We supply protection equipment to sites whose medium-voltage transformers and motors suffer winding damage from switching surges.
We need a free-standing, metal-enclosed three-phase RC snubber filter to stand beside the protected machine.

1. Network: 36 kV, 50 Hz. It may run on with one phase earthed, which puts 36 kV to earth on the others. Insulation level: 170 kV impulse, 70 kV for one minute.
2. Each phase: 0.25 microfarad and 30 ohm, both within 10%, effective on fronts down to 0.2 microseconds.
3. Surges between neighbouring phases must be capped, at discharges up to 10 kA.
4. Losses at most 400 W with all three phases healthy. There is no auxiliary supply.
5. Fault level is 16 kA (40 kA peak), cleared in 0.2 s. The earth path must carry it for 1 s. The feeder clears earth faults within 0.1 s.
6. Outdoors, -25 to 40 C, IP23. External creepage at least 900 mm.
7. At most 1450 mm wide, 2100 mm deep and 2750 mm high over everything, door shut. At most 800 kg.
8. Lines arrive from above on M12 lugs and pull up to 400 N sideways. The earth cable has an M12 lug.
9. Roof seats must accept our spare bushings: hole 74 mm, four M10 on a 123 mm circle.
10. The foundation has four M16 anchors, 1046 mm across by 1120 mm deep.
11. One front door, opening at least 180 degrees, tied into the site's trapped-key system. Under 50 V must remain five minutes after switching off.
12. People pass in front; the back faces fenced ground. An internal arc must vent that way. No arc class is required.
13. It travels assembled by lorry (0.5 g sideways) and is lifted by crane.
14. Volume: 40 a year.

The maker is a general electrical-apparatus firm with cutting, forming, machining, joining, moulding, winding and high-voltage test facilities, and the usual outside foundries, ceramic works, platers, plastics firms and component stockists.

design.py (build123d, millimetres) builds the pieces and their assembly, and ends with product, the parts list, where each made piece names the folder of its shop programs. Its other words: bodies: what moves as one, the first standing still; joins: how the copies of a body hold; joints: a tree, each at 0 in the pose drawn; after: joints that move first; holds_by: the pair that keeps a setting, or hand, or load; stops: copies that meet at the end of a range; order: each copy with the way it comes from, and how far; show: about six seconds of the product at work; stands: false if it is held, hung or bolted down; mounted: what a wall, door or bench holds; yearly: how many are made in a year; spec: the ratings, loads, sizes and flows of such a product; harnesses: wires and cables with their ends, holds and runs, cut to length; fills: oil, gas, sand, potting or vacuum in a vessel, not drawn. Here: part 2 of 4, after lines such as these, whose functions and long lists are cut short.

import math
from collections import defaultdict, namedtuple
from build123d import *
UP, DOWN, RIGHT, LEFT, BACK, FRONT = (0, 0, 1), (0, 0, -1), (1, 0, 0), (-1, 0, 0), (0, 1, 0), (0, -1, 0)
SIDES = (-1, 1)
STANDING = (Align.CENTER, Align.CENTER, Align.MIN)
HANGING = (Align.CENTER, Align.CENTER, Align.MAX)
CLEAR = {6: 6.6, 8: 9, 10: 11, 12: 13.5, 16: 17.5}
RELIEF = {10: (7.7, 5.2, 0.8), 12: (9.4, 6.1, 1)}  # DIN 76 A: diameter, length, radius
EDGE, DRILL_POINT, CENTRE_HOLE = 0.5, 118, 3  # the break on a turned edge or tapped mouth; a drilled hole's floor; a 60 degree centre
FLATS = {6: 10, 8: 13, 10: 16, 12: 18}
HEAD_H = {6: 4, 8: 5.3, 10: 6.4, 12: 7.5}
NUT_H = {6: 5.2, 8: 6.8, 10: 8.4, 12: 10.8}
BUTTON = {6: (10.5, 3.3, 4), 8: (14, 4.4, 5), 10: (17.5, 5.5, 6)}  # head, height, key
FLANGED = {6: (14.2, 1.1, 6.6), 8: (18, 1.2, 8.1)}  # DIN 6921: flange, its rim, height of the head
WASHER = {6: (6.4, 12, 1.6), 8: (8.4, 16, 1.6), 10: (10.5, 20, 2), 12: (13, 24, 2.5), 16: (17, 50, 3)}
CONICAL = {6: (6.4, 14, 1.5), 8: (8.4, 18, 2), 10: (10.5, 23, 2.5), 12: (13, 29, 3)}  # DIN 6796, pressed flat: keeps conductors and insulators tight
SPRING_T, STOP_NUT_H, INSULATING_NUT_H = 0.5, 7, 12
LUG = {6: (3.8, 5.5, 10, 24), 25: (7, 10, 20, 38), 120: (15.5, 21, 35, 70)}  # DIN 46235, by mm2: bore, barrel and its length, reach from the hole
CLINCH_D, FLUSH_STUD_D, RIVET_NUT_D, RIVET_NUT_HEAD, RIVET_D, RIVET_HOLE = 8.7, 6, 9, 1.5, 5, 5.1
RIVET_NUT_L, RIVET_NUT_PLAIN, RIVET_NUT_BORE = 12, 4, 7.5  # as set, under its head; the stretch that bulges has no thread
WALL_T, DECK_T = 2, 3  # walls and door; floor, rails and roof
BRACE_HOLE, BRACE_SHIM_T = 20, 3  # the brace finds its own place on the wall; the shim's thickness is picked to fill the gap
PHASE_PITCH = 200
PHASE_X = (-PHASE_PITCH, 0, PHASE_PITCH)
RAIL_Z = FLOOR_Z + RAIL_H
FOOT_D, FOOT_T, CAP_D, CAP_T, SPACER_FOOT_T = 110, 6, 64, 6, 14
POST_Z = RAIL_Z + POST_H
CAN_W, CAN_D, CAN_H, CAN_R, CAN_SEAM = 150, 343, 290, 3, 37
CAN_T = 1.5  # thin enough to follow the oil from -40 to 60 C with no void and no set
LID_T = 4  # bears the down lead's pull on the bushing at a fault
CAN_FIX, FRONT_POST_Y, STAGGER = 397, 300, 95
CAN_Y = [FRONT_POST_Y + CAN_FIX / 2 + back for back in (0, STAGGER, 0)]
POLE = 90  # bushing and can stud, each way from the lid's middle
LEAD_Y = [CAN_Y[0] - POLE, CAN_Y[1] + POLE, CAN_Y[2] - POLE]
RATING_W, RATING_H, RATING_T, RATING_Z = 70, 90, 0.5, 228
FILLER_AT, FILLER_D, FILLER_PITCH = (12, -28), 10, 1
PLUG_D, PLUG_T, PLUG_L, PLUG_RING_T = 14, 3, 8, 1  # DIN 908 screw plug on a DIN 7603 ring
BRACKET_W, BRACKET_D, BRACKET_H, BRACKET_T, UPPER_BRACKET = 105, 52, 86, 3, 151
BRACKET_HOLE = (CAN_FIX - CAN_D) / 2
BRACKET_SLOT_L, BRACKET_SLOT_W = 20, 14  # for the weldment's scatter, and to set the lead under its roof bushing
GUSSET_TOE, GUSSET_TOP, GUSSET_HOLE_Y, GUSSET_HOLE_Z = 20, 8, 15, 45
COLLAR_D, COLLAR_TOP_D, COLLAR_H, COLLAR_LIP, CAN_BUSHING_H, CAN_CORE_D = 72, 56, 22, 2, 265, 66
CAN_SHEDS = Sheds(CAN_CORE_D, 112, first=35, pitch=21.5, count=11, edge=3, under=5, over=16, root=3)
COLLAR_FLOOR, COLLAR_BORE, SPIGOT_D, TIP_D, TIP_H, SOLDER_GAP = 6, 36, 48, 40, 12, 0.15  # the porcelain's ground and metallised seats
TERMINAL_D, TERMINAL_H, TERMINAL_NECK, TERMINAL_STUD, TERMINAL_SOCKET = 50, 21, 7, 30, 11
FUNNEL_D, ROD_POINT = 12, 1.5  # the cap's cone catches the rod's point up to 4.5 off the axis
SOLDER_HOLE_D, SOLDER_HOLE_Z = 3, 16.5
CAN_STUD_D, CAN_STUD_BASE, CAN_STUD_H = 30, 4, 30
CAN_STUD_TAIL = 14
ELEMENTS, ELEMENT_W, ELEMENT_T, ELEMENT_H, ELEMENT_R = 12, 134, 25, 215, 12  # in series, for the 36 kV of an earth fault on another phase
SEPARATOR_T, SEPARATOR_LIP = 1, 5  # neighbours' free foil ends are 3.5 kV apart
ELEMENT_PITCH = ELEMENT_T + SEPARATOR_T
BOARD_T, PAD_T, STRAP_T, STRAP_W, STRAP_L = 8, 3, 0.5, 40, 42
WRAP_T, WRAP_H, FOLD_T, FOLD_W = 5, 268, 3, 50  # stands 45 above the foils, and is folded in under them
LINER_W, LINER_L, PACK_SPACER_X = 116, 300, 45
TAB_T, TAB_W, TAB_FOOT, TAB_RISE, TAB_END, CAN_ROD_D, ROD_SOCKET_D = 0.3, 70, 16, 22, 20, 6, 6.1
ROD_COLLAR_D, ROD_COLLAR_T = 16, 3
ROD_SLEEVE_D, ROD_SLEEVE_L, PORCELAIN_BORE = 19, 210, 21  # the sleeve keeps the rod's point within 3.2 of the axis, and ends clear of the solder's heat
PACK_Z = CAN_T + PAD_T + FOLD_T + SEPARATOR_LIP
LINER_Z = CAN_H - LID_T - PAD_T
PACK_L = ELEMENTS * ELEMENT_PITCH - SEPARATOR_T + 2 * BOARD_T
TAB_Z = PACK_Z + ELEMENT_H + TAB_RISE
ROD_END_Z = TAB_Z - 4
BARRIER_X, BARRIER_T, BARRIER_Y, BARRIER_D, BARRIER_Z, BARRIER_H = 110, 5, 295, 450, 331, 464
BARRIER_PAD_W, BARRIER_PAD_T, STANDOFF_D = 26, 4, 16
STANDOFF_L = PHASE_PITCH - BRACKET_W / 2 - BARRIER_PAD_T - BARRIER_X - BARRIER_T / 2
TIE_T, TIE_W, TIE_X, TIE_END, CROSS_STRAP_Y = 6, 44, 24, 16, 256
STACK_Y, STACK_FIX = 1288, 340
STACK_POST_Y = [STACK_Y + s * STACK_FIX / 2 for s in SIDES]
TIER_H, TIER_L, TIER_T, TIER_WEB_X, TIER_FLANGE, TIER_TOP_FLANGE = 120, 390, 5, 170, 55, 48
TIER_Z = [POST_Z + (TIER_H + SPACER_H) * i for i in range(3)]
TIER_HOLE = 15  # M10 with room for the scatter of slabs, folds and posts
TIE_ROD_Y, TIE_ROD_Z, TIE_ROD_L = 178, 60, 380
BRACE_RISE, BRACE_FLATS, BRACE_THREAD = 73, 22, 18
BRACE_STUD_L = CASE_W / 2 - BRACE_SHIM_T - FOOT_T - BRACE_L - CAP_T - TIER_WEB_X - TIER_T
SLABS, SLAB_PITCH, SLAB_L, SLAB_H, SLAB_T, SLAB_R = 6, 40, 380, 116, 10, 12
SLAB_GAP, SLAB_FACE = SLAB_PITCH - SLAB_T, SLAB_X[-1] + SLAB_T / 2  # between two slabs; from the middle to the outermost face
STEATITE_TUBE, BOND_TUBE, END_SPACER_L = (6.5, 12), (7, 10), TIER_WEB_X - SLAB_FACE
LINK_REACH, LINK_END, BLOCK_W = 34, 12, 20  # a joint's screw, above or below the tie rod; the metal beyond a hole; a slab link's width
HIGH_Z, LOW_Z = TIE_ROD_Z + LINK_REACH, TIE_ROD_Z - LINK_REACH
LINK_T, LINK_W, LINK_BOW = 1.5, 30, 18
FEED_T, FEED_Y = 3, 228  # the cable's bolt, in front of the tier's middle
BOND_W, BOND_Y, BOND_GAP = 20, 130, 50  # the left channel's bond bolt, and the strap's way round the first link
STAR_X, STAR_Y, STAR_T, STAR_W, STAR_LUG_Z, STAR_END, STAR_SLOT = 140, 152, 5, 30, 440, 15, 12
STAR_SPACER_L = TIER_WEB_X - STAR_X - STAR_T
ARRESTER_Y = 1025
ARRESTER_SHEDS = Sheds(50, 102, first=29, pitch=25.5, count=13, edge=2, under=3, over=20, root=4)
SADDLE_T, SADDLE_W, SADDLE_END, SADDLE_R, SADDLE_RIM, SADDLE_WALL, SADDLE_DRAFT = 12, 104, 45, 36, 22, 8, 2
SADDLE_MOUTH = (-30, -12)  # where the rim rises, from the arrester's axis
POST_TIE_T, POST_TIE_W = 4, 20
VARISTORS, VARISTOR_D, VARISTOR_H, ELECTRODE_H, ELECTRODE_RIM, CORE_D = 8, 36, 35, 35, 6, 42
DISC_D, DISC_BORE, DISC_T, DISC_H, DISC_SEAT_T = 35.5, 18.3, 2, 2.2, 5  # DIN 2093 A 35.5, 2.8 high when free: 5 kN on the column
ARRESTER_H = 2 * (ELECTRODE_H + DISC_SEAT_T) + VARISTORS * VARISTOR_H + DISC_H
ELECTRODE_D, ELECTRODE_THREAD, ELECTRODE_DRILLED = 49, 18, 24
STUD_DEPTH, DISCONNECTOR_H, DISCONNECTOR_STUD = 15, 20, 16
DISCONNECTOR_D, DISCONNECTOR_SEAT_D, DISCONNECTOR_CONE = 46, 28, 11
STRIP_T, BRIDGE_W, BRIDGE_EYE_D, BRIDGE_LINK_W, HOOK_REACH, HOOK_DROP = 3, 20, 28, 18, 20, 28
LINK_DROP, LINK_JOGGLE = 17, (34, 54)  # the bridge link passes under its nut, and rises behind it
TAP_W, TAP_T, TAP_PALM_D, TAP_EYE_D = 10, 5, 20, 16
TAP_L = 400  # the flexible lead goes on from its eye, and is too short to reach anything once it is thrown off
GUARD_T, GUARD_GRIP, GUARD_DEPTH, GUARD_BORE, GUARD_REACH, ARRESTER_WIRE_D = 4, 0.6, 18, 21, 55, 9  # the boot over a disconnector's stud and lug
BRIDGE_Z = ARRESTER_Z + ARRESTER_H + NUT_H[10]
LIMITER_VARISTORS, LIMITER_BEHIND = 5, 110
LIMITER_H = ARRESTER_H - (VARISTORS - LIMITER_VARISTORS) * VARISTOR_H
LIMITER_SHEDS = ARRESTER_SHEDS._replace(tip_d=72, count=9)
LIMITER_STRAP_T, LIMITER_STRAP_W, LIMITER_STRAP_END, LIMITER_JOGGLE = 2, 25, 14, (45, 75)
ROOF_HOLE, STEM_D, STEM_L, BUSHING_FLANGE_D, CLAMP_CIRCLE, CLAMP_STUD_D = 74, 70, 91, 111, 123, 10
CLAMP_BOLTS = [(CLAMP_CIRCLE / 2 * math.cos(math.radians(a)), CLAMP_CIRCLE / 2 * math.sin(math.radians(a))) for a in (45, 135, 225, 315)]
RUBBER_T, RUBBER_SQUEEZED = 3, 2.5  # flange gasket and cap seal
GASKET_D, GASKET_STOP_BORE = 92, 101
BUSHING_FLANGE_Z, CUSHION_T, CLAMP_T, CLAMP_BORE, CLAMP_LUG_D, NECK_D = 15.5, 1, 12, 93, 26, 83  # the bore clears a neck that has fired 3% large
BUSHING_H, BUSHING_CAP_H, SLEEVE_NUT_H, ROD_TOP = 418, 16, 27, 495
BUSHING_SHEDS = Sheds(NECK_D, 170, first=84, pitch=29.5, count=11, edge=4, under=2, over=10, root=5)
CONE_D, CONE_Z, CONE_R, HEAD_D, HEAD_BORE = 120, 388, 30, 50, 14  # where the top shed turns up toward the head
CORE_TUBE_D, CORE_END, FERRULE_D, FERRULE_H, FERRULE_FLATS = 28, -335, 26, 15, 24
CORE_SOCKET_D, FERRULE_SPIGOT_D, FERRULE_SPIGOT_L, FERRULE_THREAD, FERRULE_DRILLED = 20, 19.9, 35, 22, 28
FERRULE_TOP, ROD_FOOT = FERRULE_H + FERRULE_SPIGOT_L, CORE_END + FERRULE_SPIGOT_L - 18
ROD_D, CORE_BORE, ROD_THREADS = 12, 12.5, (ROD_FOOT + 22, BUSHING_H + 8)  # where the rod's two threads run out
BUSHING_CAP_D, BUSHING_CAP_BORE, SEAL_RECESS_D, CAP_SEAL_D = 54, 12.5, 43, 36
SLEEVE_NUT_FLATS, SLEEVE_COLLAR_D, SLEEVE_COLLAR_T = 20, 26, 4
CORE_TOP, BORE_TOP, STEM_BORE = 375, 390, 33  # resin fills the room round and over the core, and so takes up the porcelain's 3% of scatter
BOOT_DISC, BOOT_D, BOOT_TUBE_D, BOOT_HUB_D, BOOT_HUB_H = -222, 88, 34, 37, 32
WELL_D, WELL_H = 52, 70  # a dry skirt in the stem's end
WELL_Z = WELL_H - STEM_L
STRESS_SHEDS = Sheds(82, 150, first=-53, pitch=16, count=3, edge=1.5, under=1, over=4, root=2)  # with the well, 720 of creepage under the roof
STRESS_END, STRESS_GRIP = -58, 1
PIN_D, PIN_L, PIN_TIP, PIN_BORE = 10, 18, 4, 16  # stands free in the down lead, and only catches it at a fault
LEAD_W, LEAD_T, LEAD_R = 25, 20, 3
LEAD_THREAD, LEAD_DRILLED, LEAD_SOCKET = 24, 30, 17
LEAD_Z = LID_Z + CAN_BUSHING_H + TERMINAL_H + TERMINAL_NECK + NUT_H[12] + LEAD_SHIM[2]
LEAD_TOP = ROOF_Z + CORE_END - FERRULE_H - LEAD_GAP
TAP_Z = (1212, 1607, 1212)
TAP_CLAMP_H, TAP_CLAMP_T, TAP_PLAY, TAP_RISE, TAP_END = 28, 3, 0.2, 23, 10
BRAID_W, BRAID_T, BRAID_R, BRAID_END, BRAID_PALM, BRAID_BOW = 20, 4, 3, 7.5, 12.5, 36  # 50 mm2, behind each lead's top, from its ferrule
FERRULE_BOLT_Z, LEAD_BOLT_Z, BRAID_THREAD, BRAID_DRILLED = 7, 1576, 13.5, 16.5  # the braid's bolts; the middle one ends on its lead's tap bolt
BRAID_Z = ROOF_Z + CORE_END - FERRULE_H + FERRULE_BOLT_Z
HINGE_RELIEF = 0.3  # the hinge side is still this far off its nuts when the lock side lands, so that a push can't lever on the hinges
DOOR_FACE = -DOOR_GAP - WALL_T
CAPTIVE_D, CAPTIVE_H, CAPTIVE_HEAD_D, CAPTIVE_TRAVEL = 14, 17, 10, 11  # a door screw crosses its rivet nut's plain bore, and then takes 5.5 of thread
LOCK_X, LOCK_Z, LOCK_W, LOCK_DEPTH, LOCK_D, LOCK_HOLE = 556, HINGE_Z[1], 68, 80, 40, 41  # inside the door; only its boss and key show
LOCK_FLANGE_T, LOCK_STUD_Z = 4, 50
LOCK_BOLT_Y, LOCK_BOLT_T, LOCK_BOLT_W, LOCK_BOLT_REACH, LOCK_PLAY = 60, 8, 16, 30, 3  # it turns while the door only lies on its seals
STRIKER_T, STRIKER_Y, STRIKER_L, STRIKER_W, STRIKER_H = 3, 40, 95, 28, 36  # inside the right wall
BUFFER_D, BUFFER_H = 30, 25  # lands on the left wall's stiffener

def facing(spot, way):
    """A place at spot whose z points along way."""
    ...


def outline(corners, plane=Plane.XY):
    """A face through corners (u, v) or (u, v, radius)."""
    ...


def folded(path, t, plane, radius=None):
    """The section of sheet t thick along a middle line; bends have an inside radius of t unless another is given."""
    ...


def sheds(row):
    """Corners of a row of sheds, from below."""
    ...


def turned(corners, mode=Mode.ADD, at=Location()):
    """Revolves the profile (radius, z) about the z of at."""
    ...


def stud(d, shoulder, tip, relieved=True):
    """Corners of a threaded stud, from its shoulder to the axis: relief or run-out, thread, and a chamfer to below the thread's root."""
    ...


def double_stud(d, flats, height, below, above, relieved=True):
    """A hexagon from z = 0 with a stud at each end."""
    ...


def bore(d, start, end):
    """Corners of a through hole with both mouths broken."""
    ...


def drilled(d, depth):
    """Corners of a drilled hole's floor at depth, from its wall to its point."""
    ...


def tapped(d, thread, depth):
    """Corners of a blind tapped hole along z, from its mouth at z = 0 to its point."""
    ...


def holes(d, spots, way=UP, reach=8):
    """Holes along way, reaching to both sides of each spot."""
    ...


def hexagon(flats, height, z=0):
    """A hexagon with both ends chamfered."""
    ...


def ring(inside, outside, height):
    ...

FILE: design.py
def make_brace_stud():
    return double_stud(10, BRACE_FLATS, BRACE_STUD_L, BRACE_THREAD, BRACE_THREAD)


def make_brace_shim():
    return ring(CLEAR[12], FOOT_D, BRACE_SHIM_T)


# ---------------------------------------------------------------- capacitors

def make_can_half():
    """One broad side and parts of both ends; two are butt welded, and the seams are ground flush."""
    x, y = (CAN_W - CAN_T) / 2, (CAN_D - CAN_T) / 2
    with BuildPart() as part:
        extrude(folded([(CAN_SEAM, -y), (-x, -y), (-x, y), (-CAN_SEAM, y)], CAN_T, Plane.XY, CAN_R), CAN_H - CAN_T - LID_T, dir=UP)
    return part.part


def can_plate(t):
    with BuildSketch() as sketch:
        RectangleRounded(CAN_W, CAN_D, CAN_R + CAN_T)
    extrude(sketch.sketch, t)


def make_can_bottom():
    with BuildPart() as part:
        can_plate(CAN_T)
    return part.part


def can_lid_blank():
    with BuildPart() as part:
        can_plate(LID_T)
        holes(COLLAR_BORE, [(0, -POLE, 0)])
        holes(CAN_STUD_TAIL + 0.5, [(0, POLE, 0)])
    return part.part


def make_can_lid():
    """The filler is tapped, so that the can is shut without heat once it is full of oil."""
    with BuildPart() as part:
        add(can_lid_blank())
        holes(FILLER_D, [(*FILLER_AT, 0)])
    return part.part


def make_can_bracket():
    """A shelf with two gussets, welded to the can's end at y = 0."""
    x, m = (BRACKET_W - BRACKET_T) / 2, BRACKET_T / 2
    with BuildPart() as part:
        extrude(folded([(-x, BRACKET_H), (-x, m), (x, m), (x, BRACKET_H)], BRACKET_T, Plane.XZ), BRACKET_D, dir=FRONT)
        extrude(outline([(-BRACKET_D, GUSSET_TOE), (-GUSSET_TOP, BRACKET_H), (-BRACKET_D, BRACKET_H)], Plane.YZ), BRACKET_W, both=True, mode=Mode.SUBTRACT)
        with BuildSketch():
            with Locations((0, -BRACKET_HOLE)):
                SlotOverall(BRACKET_SLOT_L, BRACKET_SLOT_W, rotation=90)
        extrude(amount=BRACKET_T, mode=Mode.SUBTRACT)
        holes(CLEAR[8], [(s * TIE_X, -BRACKET_HOLE, 0) for s in SIDES])
        holes(CLEAR[6], [(s * x, -GUSSET_HOLE_Y, GUSSET_HOLE_Z) for s in SIDES], RIGHT)
    return part.part


def make_rating_plate():
    with BuildPart() as part:
        with BuildSketch():
            RectangleRounded(RATING_W, RATING_H, 2)
        extrude(amount=RATING_T)
    return part.part


def make_can_collar():
    seat = SPIGOT_D / 2 + SOLDER_GAP
    with BuildPart() as part:
        turned([(COLLAR_BORE / 2, 0), (COLLAR_D / 2, 0), (COLLAR_D / 2, COLLAR_LIP), (COLLAR_D / 2 - 3, COLLAR_LIP), (COLLAR_TOP_D / 2, COLLAR_H),
                (seat + EDGE, COLLAR_H), (seat, COLLAR_H - EDGE), (seat, COLLAR_FLOOR), (COLLAR_BORE / 2, COLLAR_FLOOR)])
    return part.part


def make_can_porcelain():
    """z = 0 is the lid's top."""
    with BuildPart() as part:
        turned([(PORCELAIN_BORE / 2, COLLAR_FLOOR), (SPIGOT_D / 2, COLLAR_FLOOR, 1), (SPIGOT_D / 2, COLLAR_H + 1), (CAN_CORE_D / 2, COLLAR_H + 1, 2),
                *sheds(CAN_SHEDS), (CAN_CORE_D / 2, CAN_BUSHING_H, 2), (TIP_D / 2, CAN_BUSHING_H), (TIP_D / 2, CAN_BUSHING_H + TIP_H, 1), (PORCELAIN_BORE / 2, CAN_BUSHING_H + TIP_H)])
    return part.part


def can_terminal_blank():
    seat, floor, neck = TIP_D / 2 + SOLDER_GAP, TIP_H + SOLDER_GAP, TERMINAL_H + TERMINAL_NECK
    socket = [(FUNNEL_D / 2, floor), (ROD_SOCKET_D / 2, floor + (FUNNEL_D - ROD_SOCKET_D) / 2), *drilled(ROD_SOCKET_D, TIP_H + TERMINAL_SOCKET + 1)]
    with BuildPart() as part:
        turned([(seat, EDGE), (seat + EDGE, 0), (TERMINAL_D / 2, 0, EDGE), (TERMINAL_D / 2, TERMINAL_H, 3), (12, TERMINAL_H, EDGE), (12, neck, EDGE),
                *stud(12, neck, neck + TERMINAL_STUD), *socket[::-1], (seat, floor)])
    return part.part


def make_can_terminal():
    """A cap over the porcelain's tip, with an M12 stud above. A cone leads the rod into its socket, where it is seen and soldered through the side hole, which the solder then seals."""
    with BuildPart() as part:
        add(can_terminal_blank())
        holes(SOLDER_HOLE_D, [(0, -TERMINAL_D / 2, SOLDER_HOLE_Z)], BACK, reach=TERMINAL_D / 2)
    return part.part


def make_can_rod():
    r, length = CAN_ROD_D / 2, CAN_H + CAN_BUSHING_H + TIP_H + TERMINAL_SOCKET - ROD_END_Z
    with BuildPart() as part:
        turned([(0, 0), (r, 0), (r, length - ROD_POINT), (r - ROD_POINT, length), (0, length)])
    return part.part


def make_rod_sleeve():
    """Paper that insulates the rod where it passes lid and collar, and centres it in the porcelain."""
    return ring(ROD_SOCKET_D, ROD_SLEEVE_D, ROD_SLEEVE_L)


def make_can_stud():
    """The can's own pole, M12; its tail reaches down to the pack's tab."""
    tip, tab, r = ROD_END_Z - CAN_H, TAB_Z - CAN_H, CAN_ROD_D / 2
    with BuildPart() as part:
        turned([(0, tip), (r - EDGE, tip), (r, tip + EDGE), (r, tab), (CAN_STUD_TAIL / 2, tab, EDGE), (CAN_STUD_TAIL / 2, 0),
                (CAN_STUD_D / 2, 0), (CAN_STUD_D / 2, CAN_STUD_BASE, EDGE), *stud(12, CAN_STUD_BASE, CAN_STUD_H)])
    return part.part


def make_pack_board():
    with BuildPart() as part:
        Box(ELEMENT_W - ELEMENT_T / 2, BOARD_T, ELEMENT_H + 2 * SEPARATOR_LIP, align=STANDING)
    return part.part


def make_pack_separator():
    """Lies between two elements, and stands out at the end where no strap joins them."""
    with BuildPart() as part:
        Box(ELEMENT_W, SEPARATOR_T, ELEMENT_H + SEPARATOR_LIP, align=STANDING)
    return part.part


def make_pack_wrap():
    """Paper wound tight round the pressed pack: its band, and its insulation from the can."""
    with BuildPart() as part:
        with BuildSketch():
            RectangleRounded(ELEMENT_W + 2 * WRAP_T, PACK_L + 2 * WRAP_T, BOARD_T + WRAP_T)
            RectangleRounded(ELEMENT_W - 2 * FOLD_W, PACK_L - 2 * FOLD_W, BOARD_T, mode=Mode.SUBTRACT)
        extrude(amount=WRAP_H)
        with BuildSketch(Plane.XY.offset(FOLD_T)):
            RectangleRounded(ELEMENT_W, PACK_L, BOARD_T)
        extrude(amount=WRAP_H, mode=Mode.SUBTRACT)
    return part.part


def make_lid_liner():
    """Insulates the lid from the live tab and the discharge resistor."""
    with BuildPart() as part:
        with BuildSketch():
            RectangleRounded(LINER_W, LINER_L, BOARD_T)
        extrude(amount=PAD_T)
        holes(ROD_SLEEVE_D + 0.5, [(0, s * POLE, 0) for s in SIDES])
        holes(PLUG_D, [(*FILLER_AT, 0)])
    return part.part


def make_pack_spacer():
    """Stands between the separators and the lid's liner, so that the pack can't lift and pull on its tabs."""
    with BuildPart() as part:
        Box(BOARD_T, LINER_L, LINER_Z - PACK_Z - ELEMENT_H - SEPARATOR_LIP, align=STANDING)
    return part.part


def make_pack_pad():
    with BuildPart() as part:
        with BuildSketch():
            RectangleRounded(CAN_W - 2 * CAN_T - 1, CAN_D - 2 * CAN_T - 1, CAN_R + 2)
        extrude(amount=PAD_T)
    return part.part


def make_pack_strap():
    with BuildPart() as part:
        with BuildSketch():
            RectangleRounded(STRAP_W, STRAP_L, 4)
        extrude(amount=STRAP_T)
    return part.part


def make_pack_tab():
    """A foil from the pack's end element up to the rod at y = 0, thin enough to follow the bushing as the lid flexes."""
    m, heel = TAB_T / 2, POLE - (ELEMENTS - 1) * ELEMENT_PITCH / 2 + TAB_FOOT / 2
    with BuildPart() as part:
        extrude(folded([(heel - TAB_FOOT, m), (heel, m), (heel, TAB_RISE - m), (TAB_END, TAB_RISE - m)], TAB_T, Plane.YZ), TAB_W / 2, both=True)
        holes(ROD_SOCKET_D, [(0, 0, TAB_RISE)])
    return part.part


def make_rod_collar():
    """Gives the foil a face to be soldered to."""
    with BuildPart() as part:
        turned([(ROD_SOCKET_D / 2, 0), (ROD_COLLAR_D / 2, 0), (ROD_COLLAR_D / 2, ROD_COLLAR_T), *bore(ROD_SOCKET_D, ROD_COLLAR_T, 0)[:2]])
    return part.part


STANDOFFS = [(CAN_Y[0] + e * (CAN_D / 2 + GUSSET_HOLE_Y), POST_Z + z + GUSSET_HOLE_Z) for e in SIDES for z in (0, UPPER_BRACKET)]
CABLE_TIE_Y, CABLE_Z, CABLE_D, TIE_GAUGE = BARRIER_Y + BARRIER_D - 15, 736, 15, 10
CABLE_X, CAN_LUG_TURN = BARRIER_X + (BARRIER_T + CABLE_D) / 2, 45  # the lug points toward the barrier


def make_barrier():
    with BuildPart() as part:
        with BuildSketch(Plane.YZ):
            RectangleRounded(BARRIER_D, BARRIER_H, 6, align=(Align.MIN, Align.MIN))
        extrude(amount=BARRIER_T / 2, both=True)
        holes(CLEAR[6], [(0, y - BARRIER_Y, z - BARRIER_Z) for y, z in STANDOFFS], RIGHT)
        holes(CLEAR[6], [(0, CABLE_TIE_Y - BARRIER_Y, CABLE_Z - BARRIER_Z + s * TIE_GAUGE) for s in SIDES], RIGHT)  # for a cable tie
    return part.part


def make_barrier_pad():
    with BuildPart() as part:
        with BuildSketch():
            RectangleRounded(BARRIER_PAD_W, BARRIER_PAD_W, 3)
        extrude(amount=BARRIER_PAD_T)
        Hole(CLEAR[6] / 2)
    return part.part


def make_barrier_standoff():
    return ring(CLEAR[6], STANDOFF_D, STANDOFF_L)


def make_cross_strap():
    with BuildPart() as part:
        with BuildSketch():
            RectangleRounded(2 * (PHASE_PITCH + TIE_X) + TIE_W, 2 * TIE_END, 3)
        extrude(amount=TIE_T)
        holes(CLEAR[8], [(x + s * TIE_X, 0, 0) for x in PHASE_X for s in SIDES])
    return part.part


def tie_plate(span):
    """From the cross strap at y = 0 to a can's upper bracket."""
    with BuildPart() as part:
        with BuildSketch():
            with Locations((0, span / 2)):
                RectangleRounded(TIE_W, span + 2 * TIE_END, 3)
        extrude(amount=TIE_T)
        holes(CLEAR[8], [(0, 0, 0), (0, span, 0)])
    return part.part


def make_short_tie_plate():
    return tie_plate(FRONT_POST_Y - CROSS_STRAP_Y)


def make_long_tie_plate():
    return tie_plate(FRONT_POST_Y + STAGGER - CROSS_STRAP_Y)


# ---------------------------------------------------------------- resistors

def make_tier_channel():
    """The back of its web is x = 0."""
    m = TIER_T / 2
    with BuildPart() as part:
        extrude(folded([(TIER_FLANGE, m), (m, m), (m, TIER_H - m), (TIER_TOP_FLANGE, TIER_H - m)], TIER_T, Plane.XZ), TIER_L / 2, both=True)
        holes(TIER_HOLE, [(PHASE_PITCH - TIER_WEB_X, s * STACK_FIX / 2, z) for s in SIDES for z in (0, TIER_H)])
        holes(CLEAR[6], [(0, s * TIE_ROD_Y, TIE_ROD_Z) for s in SIDES], RIGHT)
        holes(CLEAR[6], [(0, -BOND_Y, LOW_Z), (0, -STAR_Y, TIE_ROD_Z)], RIGHT)
        holes(CLEAR[10], [(0, 0, BRACE_RISE)], RIGHT)
    return part.part


SLAB_HOLES = [(i * LINK_REACH, s * TIE_ROD_Y) for s in SIDES for i in (-1, 0, 1)]


def slab_blank():
    with BuildPart() as part:
        with BuildSketch():
            RectangleRounded(SLAB_H, SLAB_L, SLAB_R)
        extrude(amount=SLAB_T)
    return part.part


def make_resistor_slab():
    """Conducts through its whole section, straight from one metallised end to the other."""
    with BuildPart() as part:
        add(slab_blank())
        with Locations(*SLAB_HOLES):
            Hole(CLEAR[6] / 2)
    return part.part


def make_slab_link():
    """Fills the gap between two slabs' ends. The tie rod passes it at the origin, and each slab is screwed to it."""
    with BuildPart() as part:
        with Locations((LINK_REACH / 2, 0)):
            Box(LINK_REACH + 2 * LINK_END, BLOCK_W, SLAB_GAP, align=STANDING)
        Hole(CLEAR[6] / 2)
        with Locations((LINK_REACH, 0)):
            Hole(3)
    return part.part


def make_slab_spacer():
    return ring(*STEATITE_TUBE, SLAB_GAP)


def make_end_spacer():
    return ring(*STEATITE_TUBE, END_SPACER_L)


def make_bond_spacer():
    """A metal end spacer, by which the right channel takes the last link's voltage, a sixth of the resistor's."""
    return ring(*BOND_TUBE, END_SPACER_L)


def make_star_link():
    """A bow from the screw of a tier's last slab, at the origin, to the star bar."""
    m, width, bolt = LINK_T / 2, STAR_X - SLAB_FACE, TIE_ROD_Y - STAR_Y
    with BuildPart() as part:
        extrude(folded([(m, LINK_END), (m, m - LINK_BOW), (width - m, m - LINK_BOW), (width - m, bolt + LINK_END)], LINK_T, Plane.XY), LINK_W / 2, both=True)
        holes(CLEAR[6], [(0, 0, 0), (width, bolt, 0)], RIGHT)
    return part.part


def make_feed_tab():
    """From the cable's bolt, at the origin, back to the screw of a tier's first slab."""
    screw = FEED_Y - TIE_ROD_Y
    with BuildPart() as part:
        with BuildSketch(Plane.YZ):
            with Locations((screw / 2, 0)):
                RectangleRounded(screw + 2 * LINK_END, LINK_W, 10)
        extrude(amount=-FEED_T)
        holes(CLEAR[6], [(0, 0, 0), (0, screw, 0)], RIGHT)
    return part.part


def make_frame_bond():
    """From the middle link's left screw, at the origin, to the left channel, which so takes half of the resistor's voltage."""
    m, bolt = LINK_T / 2, BOND_Y - TIE_ROD_Y
    web, back = m + SLAB_GAP / 2 + SLAB_T - TIER_WEB_X, m + SLAB_L / 2 + BOND_GAP - TIE_ROD_Y
    with BuildPart() as part:
        extrude(folded([(-m, -LINK_END), (-m, back), (web, back), (web, bolt - LINK_END)], LINK_T, Plane.XY), BOND_W / 2, both=True)
        holes(CLEAR[6], [(0, 0, 0), (web, bolt, 0)], RIGHT)
    return part.part


def make_star_bar():
    """Joins the three tiers' last slabs; the earth lug's hole is the origin."""
    bolts = [z + rise - STAR_LUG_Z for z in TIER_Z for rise in (TIE_ROD_Z, HIGH_Z)]
    with BuildPart() as part:
        with BuildSketch(Plane.YZ):
            with Locations((0, bolts[-1] / 2)):
                RectangleRounded(STAR_W, bolts[-1] + 2 * STAR_END, 10)
            Circle(CLEAR[10] / 2, mode=Mode.SUBTRACT)
            with Locations(*[(0, z) for z in bolts]):
                SlotOverall(STAR_SLOT, CLEAR[6], rotation=90, mode=Mode.SUBTRACT)
        extrude(amount=STAR_T)
    return part.part


def make_star_spacer():
    """Carries the star bar on a right channel, and insulates the two."""
    return ring(CLEAR[6], STANDOFF_D, STAR_SPACER_L)


# ---------------------------------------------------------------- arresters

def shed_housing(height, row):
    low, high, trunk = ELECTRODE_RIM, height - ELECTRODE_RIM, row.core_d / 2
    with BuildPart() as part:
        turned([(CORE_D / 2, low), (trunk, low), *sheds(row), (trunk, high), (CORE_D / 2, high)])
    return part.part


def make_arrester_housing():
    return shed_housing(ARRESTER_H, ARRESTER_SHEDS)


def make_limiter_housing():
    return shed_housing(LIMITER_H, LIMITER_SHEDS)


WAIST = [(VARISTOR_D / 2 - depth, ELECTRODE_RIM + z) for depth, z in ((0, 5), (1.5, 8), (1.5, 16), (0, 19))]


def column_wrap(height):
    """Wound into the electrodes' waists, so that it keeps the column pressed."""
    low = [(CORE_D / 2, ELECTRODE_RIM), (VARISTOR_D / 2 + EDGE, ELECTRODE_RIM), (VARISTOR_D / 2, ELECTRODE_RIM + EDGE), *WAIST]
    with BuildPart() as part:
        turned([*low, *[(r, height - z) for r, z in reversed(low)]])
    return part.part


def make_arrester_wrap():
    return column_wrap(ARRESTER_H)


def make_limiter_wrap():
    return column_wrap(LIMITER_H)


def make_limiter_strap():
    """From the screw of a can's rear bracket, at the origin, to the top of its limiter."""
    m, drop = LIMITER_STRAP_T / 2, POST_Z + BRACKET_T - RAIL_Z - LIMITER_H
    with BuildPart() as part:
        path = [(-LIMITER_STRAP_END, m), (LIMITER_JOGGLE[0], m), (LIMITER_JOGGLE[1], m - drop), (LIMITER_BEHIND + LIMITER_STRAP_END, m - drop)]
        extrude(folded(path, LIMITER_STRAP_T, Plane.YZ), LIMITER_STRAP_W / 2, both=True)
        holes(CLEAR[12], [(0, 0, 0), (0, LIMITER_BEHIND, -drop)])
    return part.part


def make_arrester_electrode():
    """Its outer face is z = 0; tapped M10."""
    r = VARISTOR_D / 2
    with BuildPart() as part:
        turned([(ELECTRODE_D / 2, 0, 2), (ELECTRODE_D / 2, ELECTRODE_RIM), (r, ELECTRODE_RIM), *WAIST, (r, ELECTRODE_H), (0, ELECTRODE_H),
                *tapped(10, ELECTRODE_THREAD, ELECTRODE_DRILLED)[::-1]])
    return part.part


def make_arrester_spacer():
    """Spreads the disc spring's force over a varistor's face."""
    with BuildPart() as part:
        Cylinder(VARISTOR_D / 2, DISC_SEAT_T, align=STANDING)
    return part.part


def make_arrester_bracket():
    """An insulating tray from the arrester, at the origin, back to its post; the rim is open toward the front."""
    span, top = STACK_POST_Y[0] - ARRESTER_Y, SADDLE_T + SADDLE_RIM
    with BuildPart() as part:
        with BuildSketch() as plan:
            with Locations((0, span / 2)):
                RectangleRounded(SADDLE_W, span + 2 * SADDLE_END, SADDLE_R)
        extrude(amount=top, taper=SADDLE_DRAFT)
        with BuildSketch(Plane.XY.offset(top)):
            add(plan.sketch)
            offset(amount=-SADDLE_WALL)
        extrude(amount=-SADDLE_RIM, taper=SADDLE_DRAFT, mode=Mode.SUBTRACT)
        fillet(part.edges().filter_by_position(Axis.Z, SADDLE_T - 0.1, SADDLE_T + 0.1), 3)
        mouth = [(-SADDLE_END, SADDLE_T + 4), (SADDLE_MOUTH[0], SADDLE_T + 4, 6), (SADDLE_MOUTH[1], top), (-SADDLE_END, top)]
        extrude(outline(mouth, Plane.YZ), SADDLE_W, both=True, mode=Mode.SUBTRACT)
        holes(CLEAR[10], [(0, 0, SADDLE_T / 2), (0, span, SADDLE_T / 2)])
    return part.part


def dumbbell(width, eye_d, t):
    """A strip from phase to phase, with an eye for M10 at each end."""
    with BuildSketch() as sketch:
        Rectangle(2 * PHASE_PITCH, width)
        with GridLocations(2 * PHASE_PITCH, 0, 2, 1):
            Circle(eye_d / 2)
            Circle(CLEAR[10] / 2, mode=Mode.SUBTRACT)
        fillet(sketch.vertices().filter_by(lambda v: abs(abs(v.Y) - width / 2) < 1e-3), 8)
    extrude(sketch.sketch, t)


def make_post_tie():
    with BuildPart() as part:
        dumbbell(POST_TIE_W, CAP_D, POST_TIE_T)
    return part.part

def make_arrester_bridge():
    with BuildPart() as part:
        dumbbell(BRIDGE_W, BRIDGE_EYE_D, STRIP_T)
        Hole(CLEAR[8] / 2)
    return part.part


def make_arrester_tap():
    """From the bolt in the back of an outer lead, at the origin, to the arrester's flexible lead. It is epoxy coated between its ends."""
    m = TAP_T / 2
    with BuildPart() as part:
        extrude(folded([(m, 0), (m, TAP_RISE), (TAP_L, TAP_RISE)], TAP_T, Plane.YZ), TAP_W / 2, both=True)
        with Locations(facing((0, m, 0), BACK)):
            Cylinder(TAP_PALM_D / 2, TAP_T)
        with Locations((0, TAP_L, TAP_RISE)):
            Cylinder(TAP_EYE_D / 2, TAP_T)
        holes(CLEAR[8], [(0, 0, 0)], BACK)
        holes(CLEAR[6], [(0, TAP_L, TAP_RISE)])
    return part.part


def make_bridge_link():
    """From the bolt in the back of the middle lead, at the origin, to the bridge, over which it hooks."""
    m, span = STRIP_T / 2, ARRESTER_Y - LEAD_Y[1] - LEAD_T / 2
    level = BRIDGE_Z + STRIP_T + m - TAP_Z[1]
    with BuildPart() as part:
        path = [(m, TAP_END), (m, -LINK_DROP), (LINK_JOGGLE[0], -LINK_DROP), (LINK_JOGGLE[1], level), (span + HOOK_REACH, level), (span + HOOK_REACH, level - HOOK_DROP)]
        extrude(folded(path, STRIP_T, Plane.YZ), BRIDGE_LINK_W / 2, both=True)
        fillet(part.edges().filter_by(Axis.Y).group_by(Axis.Z)[0], BRIDGE_LINK_W / 2 - 1)  # a round end, against corona
        holes(CLEAR[8], [(0, span, level)])
        holes(CLEAR[8], [(0, 0, 0)], BACK)
    return part.part


# ---------------------------------------------------------------- down leads

def lead_bar(tap_z):
    """Tapped M12 below, and drilled through for the tap's bolt; the bushing's pin has 3 of play all round in its top."""
    length = LEAD_TOP - LEAD_Z
    socket = [(PIN_BORE / 2 + EDGE, 0), (PIN_BORE / 2, EDGE), *drilled(PIN_BORE, LEAD_SOCKET)]
    with BuildPart() as part:
        with BuildSketch():
            RectangleRounded(LEAD_W, LEAD_T, LEAD_R)
        extrude(amount=length)
        turned([(0, 0), *tapped(12, LEAD_THREAD, LEAD_DRILLED)], Mode.SUBTRACT)
        turned([(0, length), *[(r, length - z) for r, z in socket]], Mode.SUBTRACT)
        holes(CLEAR[8], [(0, 0, tap_z - LEAD_Z)], BACK, reach=LEAD_T)
    return part.part


def make_down_lead():
    """An outer lead is tapped M6 in its back for the braid."""
    with BuildPart() as part:
        add(lead_bar(TAP_Z[0]))
        turned([(0, 0), *tapped(6, BRAID_THREAD, BRAID_DRILLED)], Mode.SUBTRACT, at=facing((0, LEAD_T / 2, LEAD_BOLT_Z - LEAD_Z), FRONT))
    return part.part


def make_middle_lead():
    return lead_bar(TAP_Z[1])


def make_tap_clamp():
    """A saddle round the lead's front, which spreads the force of the bolt at z = 0 over the aluminium."""
    x, y = (LEAD_W + TAP_CLAMP_T) / 2 + TAP_PLAY, -(LEAD_T + TAP_CLAMP_T) / 2
    with BuildPart() as part:
        extrude(folded([(-x, LEAD_T / 2), (-x, y), (x, y), (x, LEAD_T / 2)], TAP_CLAMP_T, Plane.XY.offset(-TAP_END)), TAP_CLAMP_H, dir=UP)
        holes(CLEAR[8], [(0, y, 0)], BACK)
    return part.part


# ---------------------------------------------------------------- roof bushings

def make_bushing_porcelain():
    """z = 0 is the roof's top; the last shed rises to the cap as a cone."""
    flange, neck, inside = BUSHING_FLANGE_D / 2, NECK_D / 2, STEM_BORE / 2
    with BuildPart() as part:
        turned([(inside, WELL_Z), (WELL_D / 2, WELL_Z, 4), (WELL_D / 2, -STEM_L, 3), (STEM_D / 2, -STEM_L, 3),
                (STEM_D / 2, RUBBER_SQUEEZED), (flange, RUBBER_SQUEEZED, 1), (flange, BUSHING_FLANGE_Z, 1), (neck, BUSHING_FLANGE_Z, 2.5),
                *sheds(BUSHING_SHEDS)[:-1], (CONE_D / 2, CONE_Z, CONE_R), (HEAD_D / 2, BUSHING_H - 3, 3), (HEAD_D / 2, BUSHING_H),
                (HEAD_BORE / 2, BUSHING_H), (HEAD_BORE / 2, BORE_TOP), (inside, BORE_TOP)])
    return part.part


def make_bushing_potting():
    """Poured under vacuum with the bushing upside down, so that no air is left between core and porcelain."""
    core, inside = CORE_TUBE_D / 2, STEM_BORE / 2
    with BuildPart() as part:
        turned([(core, WELL_Z), (inside, WELL_Z), (inside, BORE_TOP), (HEAD_BORE / 2, BORE_TOP), (HEAD_BORE / 2, BUSHING_H),
                (ROD_D / 2, BUSHING_H), (ROD_D / 2, CORE_TOP), (core, CORE_TOP)])
    return part.part


def make_bushing_rod():
    """M12 at both ends, and a centre hole above."""
    r, lead = ROD_D / 2, (ROD_D - RELIEF[ROD_D][0]) / 2
    with BuildPart() as part:
        turned([(0, ROD_FOOT), (r - lead, ROD_FOOT), (r, ROD_FOOT + lead), (r, ROD_TOP - lead), (r - lead, ROD_TOP),
                (CENTRE_HOLE / 2, ROD_TOP), (0, ROD_TOP - CENTRE_HOLE / 2 * math.sqrt(3))])
    return part.part


def make_bushing_core():
    with BuildPart() as part:
        add(ring(CORE_BORE, CORE_TUBE_D, CORE_TOP - CORE_END))
        turned([(0, 0), (CORE_SOCKET_D / 2 + EDGE, 0), (CORE_SOCKET_D / 2, EDGE), *drilled(CORE_SOCKET_D, FERRULE_SPIGOT_L + 1)], Mode.SUBTRACT)
    return part.part


def ferrule_blank():
    pin, r, spigot = PIN_D / 2, FERRULE_D / 2, FERRULE_SPIGOT_D / 2
    with BuildPart() as part:
        turned([(0, -PIN_L), (pin - 3, -PIN_L), (pin, PIN_TIP - PIN_L), (pin, 0, 1.5), (r, 0, 1.5), (r, FERRULE_H, EDGE), (spigot, FERRULE_H),
                (spigot, FERRULE_TOP - 2), (spigot - 1, FERRULE_TOP), *[(u, FERRULE_TOP - z) for u, z in tapped(ROD_D, FERRULE_THREAD, FERRULE_DRILLED)]])
    return part.part


def make_bushing_ferrule():
    """Screwed onto the rod by its two flats, of which the rear one takes the braid. Its spigot passes a fault's push on the pin into the core."""
    with BuildPart() as part:
        add(ferrule_blank())
        Box(2 * FERRULE_D, FERRULE_FLATS, 2 * FERRULE_TOP, mode=Mode.INTERSECT)
        turned([(0, 0), *tapped(6, BRAID_THREAD, BRAID_DRILLED)], Mode.SUBTRACT, at=facing((0, FERRULE_FLATS / 2, FERRULE_BOLT_Z), FRONT))
    return part.part


def make_bushing_boot():
    """Stretched over the core, up to the floor of the stem's well."""
    inside, hub, tube = CORE_TUBE_D / 2 - 0.8, BOOT_HUB_D / 2, BOOT_TUBE_D / 2
    with BuildPart() as part:
        turned([(inside, BOOT_DISC - 3), (BOOT_D / 2, BOOT_DISC - 3, 2), (BOOT_D / 2, BOOT_DISC + 2, 2), (hub, BOOT_DISC + 8, 8),
                (hub, BOOT_DISC + BOOT_HUB_H), (tube, BOOT_DISC + BOOT_HUB_H + 4), (tube, WELL_Z), (inside, WELL_Z)])
    return part.part


def make_stress_collar():
    """Stretched over the stem, up against the roof's doubler. It buries the edge of the earthed screen, which ends 4 under the doubler."""
    inside, trunk, top = STEM_D / 2 - STRESS_GRIP, STRESS_SHEDS.core_d / 2, -2 * DECK_T
    with BuildPart() as part:
        turned([(inside, STRESS_END), (trunk, STRESS_END), *sheds(STRESS_SHEDS), (trunk, top), (inside, top)])
    return part.part


def make_bushing_cap():
    """Its rim lands on the porcelain, and so limits the squeeze of the seal in its recess."""
    r, recess = BUSHING_CAP_D / 2, SEAL_RECESS_D / 2
    with BuildPart() as part:
        turned([(BUSHING_CAP_BORE / 2, RUBBER_SQUEEZED), (recess, RUBBER_SQUEEZED), (recess, 0), (r, 0, 1), (r, BUSHING_CAP_H, 3), (BUSHING_CAP_BORE / 2, BUSHING_CAP_H)])
    return part.part


def sleeve_nut_blank():
    r = SLEEVE_COLLAR_D / 2
    with BuildPart() as part:
        turned([(SLEEVE_NUT_FLATS / 2 - EDGE, 0), (r, 2), (r, SLEEVE_NUT_H, EDGE), *bore(ROD_D, SLEEVE_NUT_H, 0)])
    return part.part


def make_sleeve_nut():
    """Its collar is the seat for the line's M12 cable lug."""
    with BuildPart() as part:
        add(sleeve_nut_blank())
        with BuildSketch():
            Circle(SLEEVE_COLLAR_D)
            RegularPolygon(SLEEVE_NUT_FLATS / 2, 6, major_radius=False, mode=Mode.SUBTRACT)
        extrude(amount=SLEEVE_NUT_H - SLEEVE_COLLAR_T, mode=Mode.SUBTRACT)
    return part.part


def make_cap_seal():
    return ring(ROD_D, CAP_SEAL_D, RUBBER_T)


def make_flange_gasket():
    """The stem centres it."""
    return ring(STEM_D, GASKET_D, RUBBER_T)


def make_gasket_stop():
    """The clamps draw the flange down onto it, which sets the gasket's squeeze; the four studs centre it."""
    return ring(GASKET_STOP_BORE, CLAMP_CIRCLE - CLAMP_STUD_D - 0.4, RUBBER_SQUEEZED)


def half_ring(t):
    """Half a ring with two lugs."""
    with BuildPart() as part:
        with BuildSketch():
            Circle(CLAMP_CIRCLE / 2)
            with Locations(*CLAMP_BOLTS[:2]):
                Circle(CLAMP_LUG_D / 2)
                Circle(CLEAR[10] / 2, mode=Mode.SUBTRACT)
            Circle(CLAMP_BORE / 2, mode=Mode.SUBTRACT)
        extrude(amount=t)
        split(bisect_by=Plane.XZ.offset(-0.5), keep=Keep.BOTTOM)
    return part.part


def make_bushing_clamp():
    return half_ring(CLAMP_T)


def make_clamp_cushion():
    return half_ring(CUSHION_T)


# ---------------------------------------------------------------- bought parts

def shank(d, length):
    turned([(0, -length), (d / 2 - 0.6, -length), (d / 2, 0.6 - length), (d / 2, 0), (0, 0)])


def key_socket(flats, top, depth):
    with BuildSketch(Plane.XY.offset(top)) as sketch:
        RegularPolygon(flats / 2, 6, major_radius=False)
    extrude(sketch.sketch, -depth, mode=Mode.SUBTRACT)


def make_bolt(d, length):
    with BuildPart() as part:
        hexagon(FLATS[d], HEAD_H[d])
        shank(d, length)
    return part.part


def make_flange_bolt(d, length):
    """The teeth under its flange lock it, and earth the panel through the zinc."""
    flange, rim, height = FLANGED[d]
    with BuildPart() as part:
        hexagon(FLATS[d], height)
        turned([(0, 0), (flange / 2, 0), (flange / 2, rim), (d / 2, 2 * rim), (0, 2 * rim)])
        shank(d, length)
    return part.part


def make_button_screw(d, length):
    head, height, key = BUTTON[d]
    with BuildPart() as part:
        turned([(0, 0), (head / 2, 0), (head / 2, height * 0.5, height * 0.55), (head * 0.24, height), (0, height)])
        shank(d, length)
        key_socket(key, height, height * 0.6)
    return part.part


def make_threaded_rod(d, length):
    with BuildPart() as part:
        shank(d, length)
    return part.part


def make_flush_stud(d, length):
    with BuildPart() as part:
        turned([(0, 0), (d / 2, 0), (d / 2, length - 0.6), (d / 2 - 0.6, length), (0, length)])
    return part.part


def make_nut(d):
    with BuildPart() as part:
        hexagon(FLATS[d], NUT_H[d])
        Hole(d / 2)
    return part.part


def make_stop_nut():
    with BuildPart() as part:
        hexagon(FLATS[6], NUT_H[6])
        turned([(0, 1), (4.7, 1), (4.7, NUT_H[6]), (4, STOP_NUT_H), (0, STOP_NUT_H)])
        Hole(3)
    return part.part


def make_insulating_nut():
    """Two diameters long, as a glass-epoxy thread needs."""
    with BuildPart() as part:
        hexagon(FLATS[6], INSULATING_NUT_H)
        Hole(3)
    return part.part


def make_washer(d):
    return ring(*WASHER[d])


def make_spring_washer(d):
    return ring(*WASHER[d][:2], SPRING_T)


def make_conical_washer(d):
    return ring(*CONICAL[d])


def make_clinch_nut():
    with BuildPart() as part:
        turned([(3, -0.9), (CLINCH_D / 2, -0.9), (CLINCH_D / 2, 0), (5.5, 0), (5.5, 4), (3, 4)])
    return part.part


def make_rivet_nut():
    with BuildPart() as part:
        turned([(3, -RIVET_NUT_L), (RIVET_NUT_D / 2, -RIVET_NUT_L), (RIVET_NUT_D / 2, 0), (7.5, 0), (7.5, RIVET_NUT_HEAD, 1),
                (RIVET_NUT_BORE / 2, RIVET_NUT_HEAD), (RIVET_NUT_BORE / 2, 2 * EDGE - RIVET_NUT_PLAIN), (3, -RIVET_NUT_PLAIN)])
    return part.part


def make_rivet():
    grip = 2 * WALL_T
    with BuildPart() as part:
        turned([(0, -grip - 3), (4.35, -grip - 3, 2.9), (4.35, -grip), (RIVET_D / 2, -grip), (RIVET_D / 2, 0), (4.35, 0), (4.35, 3, 2.9), (0, 3)])
    return part.part


def make_shear_rivet():
    """Its two barbed legs snap behind the wall."""
    grip, r = 2 * WALL_T, RIVET_D / 2
    with BuildPart() as part:
        turned([(0, -grip - 4), (r - 1, -grip - 4), (r + 0.6, -grip), (r, -grip), (r, 0), (5, 0), (5, 2, 1.5), (0, 2)])
        Box(1.5, 2 * RIVET_D, grip + 4, align=HANGING, mode=Mode.SUBTRACT)
    return part.part


def make_eye_bolt():
    """DIN 580 M16."""
    with BuildPart() as part:
        turned([(0, 0), (17.5, 0), (17.5, 4), (11, 13), (0, 13)])
        with Locations(Plane.XZ * Pos(0, 30.5)):
            Torus(24.5, 7)
        split(bisect_by=Plane.XY)
        shank(16, 27)
    return part.part


def make_captive_screw():
    """Drawn sprung back into its ferrule, which lands on the rivet nut and so limits the seal's squeeze."""
    nose, knurl = DOOR_FACE + RIVET_NUT_HEAD + HINGE_RELIEF, RIVET_NUT_D / 2 + 0.04
    with BuildPart() as part:
        turned([(0, nose), (knurl, nose), (knurl, 0), (CAPTIVE_D / 2, 0), (CAPTIVE_D / 2, CAPTIVE_H, 1.5),
                (CAPTIVE_HEAD_D / 2, CAPTIVE_H), (CAPTIVE_HEAD_D / 2, CAPTIVE_H - EDGE), (0, CAPTIVE_H - EDGE)])
        key_socket(5, CAPTIVE_H - EDGE, 3)
    return part.part


def make_door_buffer():
    with BuildPart() as part:
        Cylinder(BUFFER_D / 2, BUFFER_H, align=STANDING)
        shank(8, 12)
    return part.part


LOCK_REACH = LOCK_BOLT_Y - DOOR_FACE


def make_lock_housing():
    """z = 0 is the door's outer face. The striker enters its slit and lifts a catch, without which the key neither turns nor comes out."""
    with BuildPart() as part:
        with Locations((0, 0, -WALL_T)):
            Box(LOCK_W, LOCK_W, LOCK_DEPTH - WALL_T, align=HANGING)
            Box(LOCK_D, 2 * (LOCK_STUD_Z + 11), LOCK_FLANGE_T, align=HANGING)
        turned([(0, -WALL_T), (LOCK_D / 2, -WALL_T), (LOCK_D / 2, 10, 2), (0, 10)])
        holes(12.1, [(0, 0, 0)], reach=LOCK_REACH)
        holes(2 * LOCK_BOLT_REACH + 2, [(0, 0, -LOCK_REACH)], reach=LOCK_BOLT_T / 2 + 0.1)
        with Locations((LOCK_BOLT_W / 2 + LOCK_PLAY, 0, DOOR_FACE - STRIKER_Y + LOCK_PLAY)):
            Box(LOCK_W, STRIKER_T + 2 * LOCK_PLAY, LOCK_DEPTH, align=(Align.MIN, Align.CENTER, Align.MAX), mode=Mode.SUBTRACT)
        holes(CLEAR[6], [(0, s * LOCK_STUD_Z, -WALL_T) for s in SIDES])
    return part.part


def make_lock_handle():
    """Key, barrel and bolt turn as one."""
    with BuildPart() as part:
        turned([(0, -LOCK_REACH), (6, -LOCK_REACH), (6, 10), (14, 10), (14, 20, 3), (0, 20)])
        extrude(outline([(-10, 20), (10, 20), (18, 30, 5), (18, 48, 8), (-18, 48, 8), (-18, 30, 5)], Plane.YZ), 3, both=True)
        with BuildSketch(Plane.XY.offset(-LOCK_REACH)):
            with Locations((0, -LOCK_BOLT_W / 2)):
                RectangleRounded(LOCK_BOLT_W, LOCK_BOLT_REACH + LOCK_BOLT_W / 2, 6, align=(Align.CENTER, Align.MIN))
        extrude(amount=LOCK_BOLT_T / 2, both=True)
    return part.part


def braid(*path):
    """From its bolt on the ferrule's rear flat, at z = 0, along a path."""
    flat = (FERRULE_FLATS + BRAID_T) / 2
    extrude(folded([(flat, BRAID_END), (flat, -BRAID_PALM), *path], BRAID_T, Plane.YZ, BRAID_R), BRAID_W / 2, both=True)
    holes(CLEAR[6], [(0, flat, 0)], BACK)


def make_outer_braid():
    back, bolt = (LEAD_T + BRAID_T) / 2, LEAD_BOLT_Z - BRAID_Z
    with BuildPart() as part:
        braid((BRAID_BOW, -22), (BRAID_BOW, bolt + 22), (back, bolt + BRAID_PALM), (back, bolt - BRAID_END))
        holes(CLEAR[6], [(0, back, bolt)], BACK)
    return part.part


def make_middle_braid():
    back, bolt = (LEAD_T + BRAID_T) / 2 + STRIP_T, TAP_Z[1] - BRAID_Z
    with BuildPart() as part:
        braid((BRAID_BOW + STRIP_T, -BRAID_PALM), (BRAID_BOW + STRIP_T, -2 * BRAID_PALM), (back, -2 * BRAID_PALM), (back, bolt - TAP_END))
        holes(CLEAR[8], [(0, back, bolt)], BACK)
    return part.part


def make_fill_plug():
    with BuildPart() as part:
        turned([(0, 0), (PLUG_D / 2, 0), (PLUG_D / 2, PLUG_T, EDGE), (0, PLUG_T)])
        shank(FILLER_D, PLUG_L)
        key_socket(5, PLUG_T, 5)
    return part.part


def make_plug_ring():
    return ring(FILLER_D + 0.2, PLUG_D - 0.1, PLUG_RING_T)


def make_capacitor_element():
    """A flattened winding whose foils stand out at top and bottom."""
    with BuildPart() as part:
        with BuildSketch():
            RectangleRounded(ELEMENT_W, ELEMENT_T, ELEMENT_R)
        extrude(amount=ELEMENT_H)
    return part.part


def make_discharge_resistor():
    with BuildPart() as part:
        Box(25, 2 * POLE - ROD_SLEEVE_D - 1, 3, align=STANDING)
    return part.part


def make_varistor():
    with BuildPart() as part:
        Cylinder(VARISTOR_D / 2, VARISTOR_H, align=STANDING)
    return part.part


def make_disc_spring():
    """As it is pressed in the arrester's column."""
    rise = DISC_H - DISC_T
    with BuildPart() as part:
        turned([(DISC_D / 2, 0), (DISC_D / 2, DISC_T), (DISC_BORE / 2 + 1, DISC_H), (DISC_BORE / 2, DISC_H), (DISC_BORE / 2, rise), (DISC_D / 2 - 1, 0)])
    return part.part


def make_disconnector():
    """Screws onto the arrester's lower stud, and has an M10 stud of its own."""
    tip, r = -DISCONNECTOR_H - DISCONNECTOR_STUD, DISCONNECTOR_D / 2
    with BuildPart() as part:
        turned([(5, 0), (r, 0), (r, DISCONNECTOR_CONE - DISCONNECTOR_H, 2), (DISCONNECTOR_SEAT_D / 2, -DISCONNECTOR_H), (5, -DISCONNECTOR_H),
                (5, tip), (0, tip), (0, -STUD_DEPTH), (5, -STUD_DEPTH)])
    return part.part


def make_terminal_boot():
    """Covers stud, nut and lug under a disconnector's seat, which is z = 0. It grips the lug and the shell that the charge throws off, so it falls with the lead."""
    _, barrel, _, reach = LUG[25]
    seat, rim, top, floor = DISCONNECTOR_SEAT_D / 2, DISCONNECTOR_D / 2 - GUARD_GRIP, DISCONNECTOR_H - 1, -GUARD_DEPTH
    throat = [(GUARD_BORE / 2, 0), (GUARD_BORE / 2, seat + 2), (barrel / 2 - 0.2, reach - 12), (barrel / 2 - 0.2, reach), (ARRESTER_WIRE_D / 2, GUARD_REACH)]
    spout = facing((0, 0, -barrel / 2), FRONT)
    with BuildPart() as part:
        for wall, mode in ((GUARD_T, Mode.ADD), (0, Mode.SUBTRACT)):
            turned([(0, floor - wall), (seat + wall, floor - wall, 3 + wall), (seat + wall, -wall / 2), (rim + wall / 2, DISCONNECTOR_CONE - wall / 2),
                    (rim + wall / 2, top), (0, top)], mode)
            turned([(0, 0), *[(r + wall, z) for r, z in throat], (0, GUARD_REACH)], mode, at=spout)
    return part.part
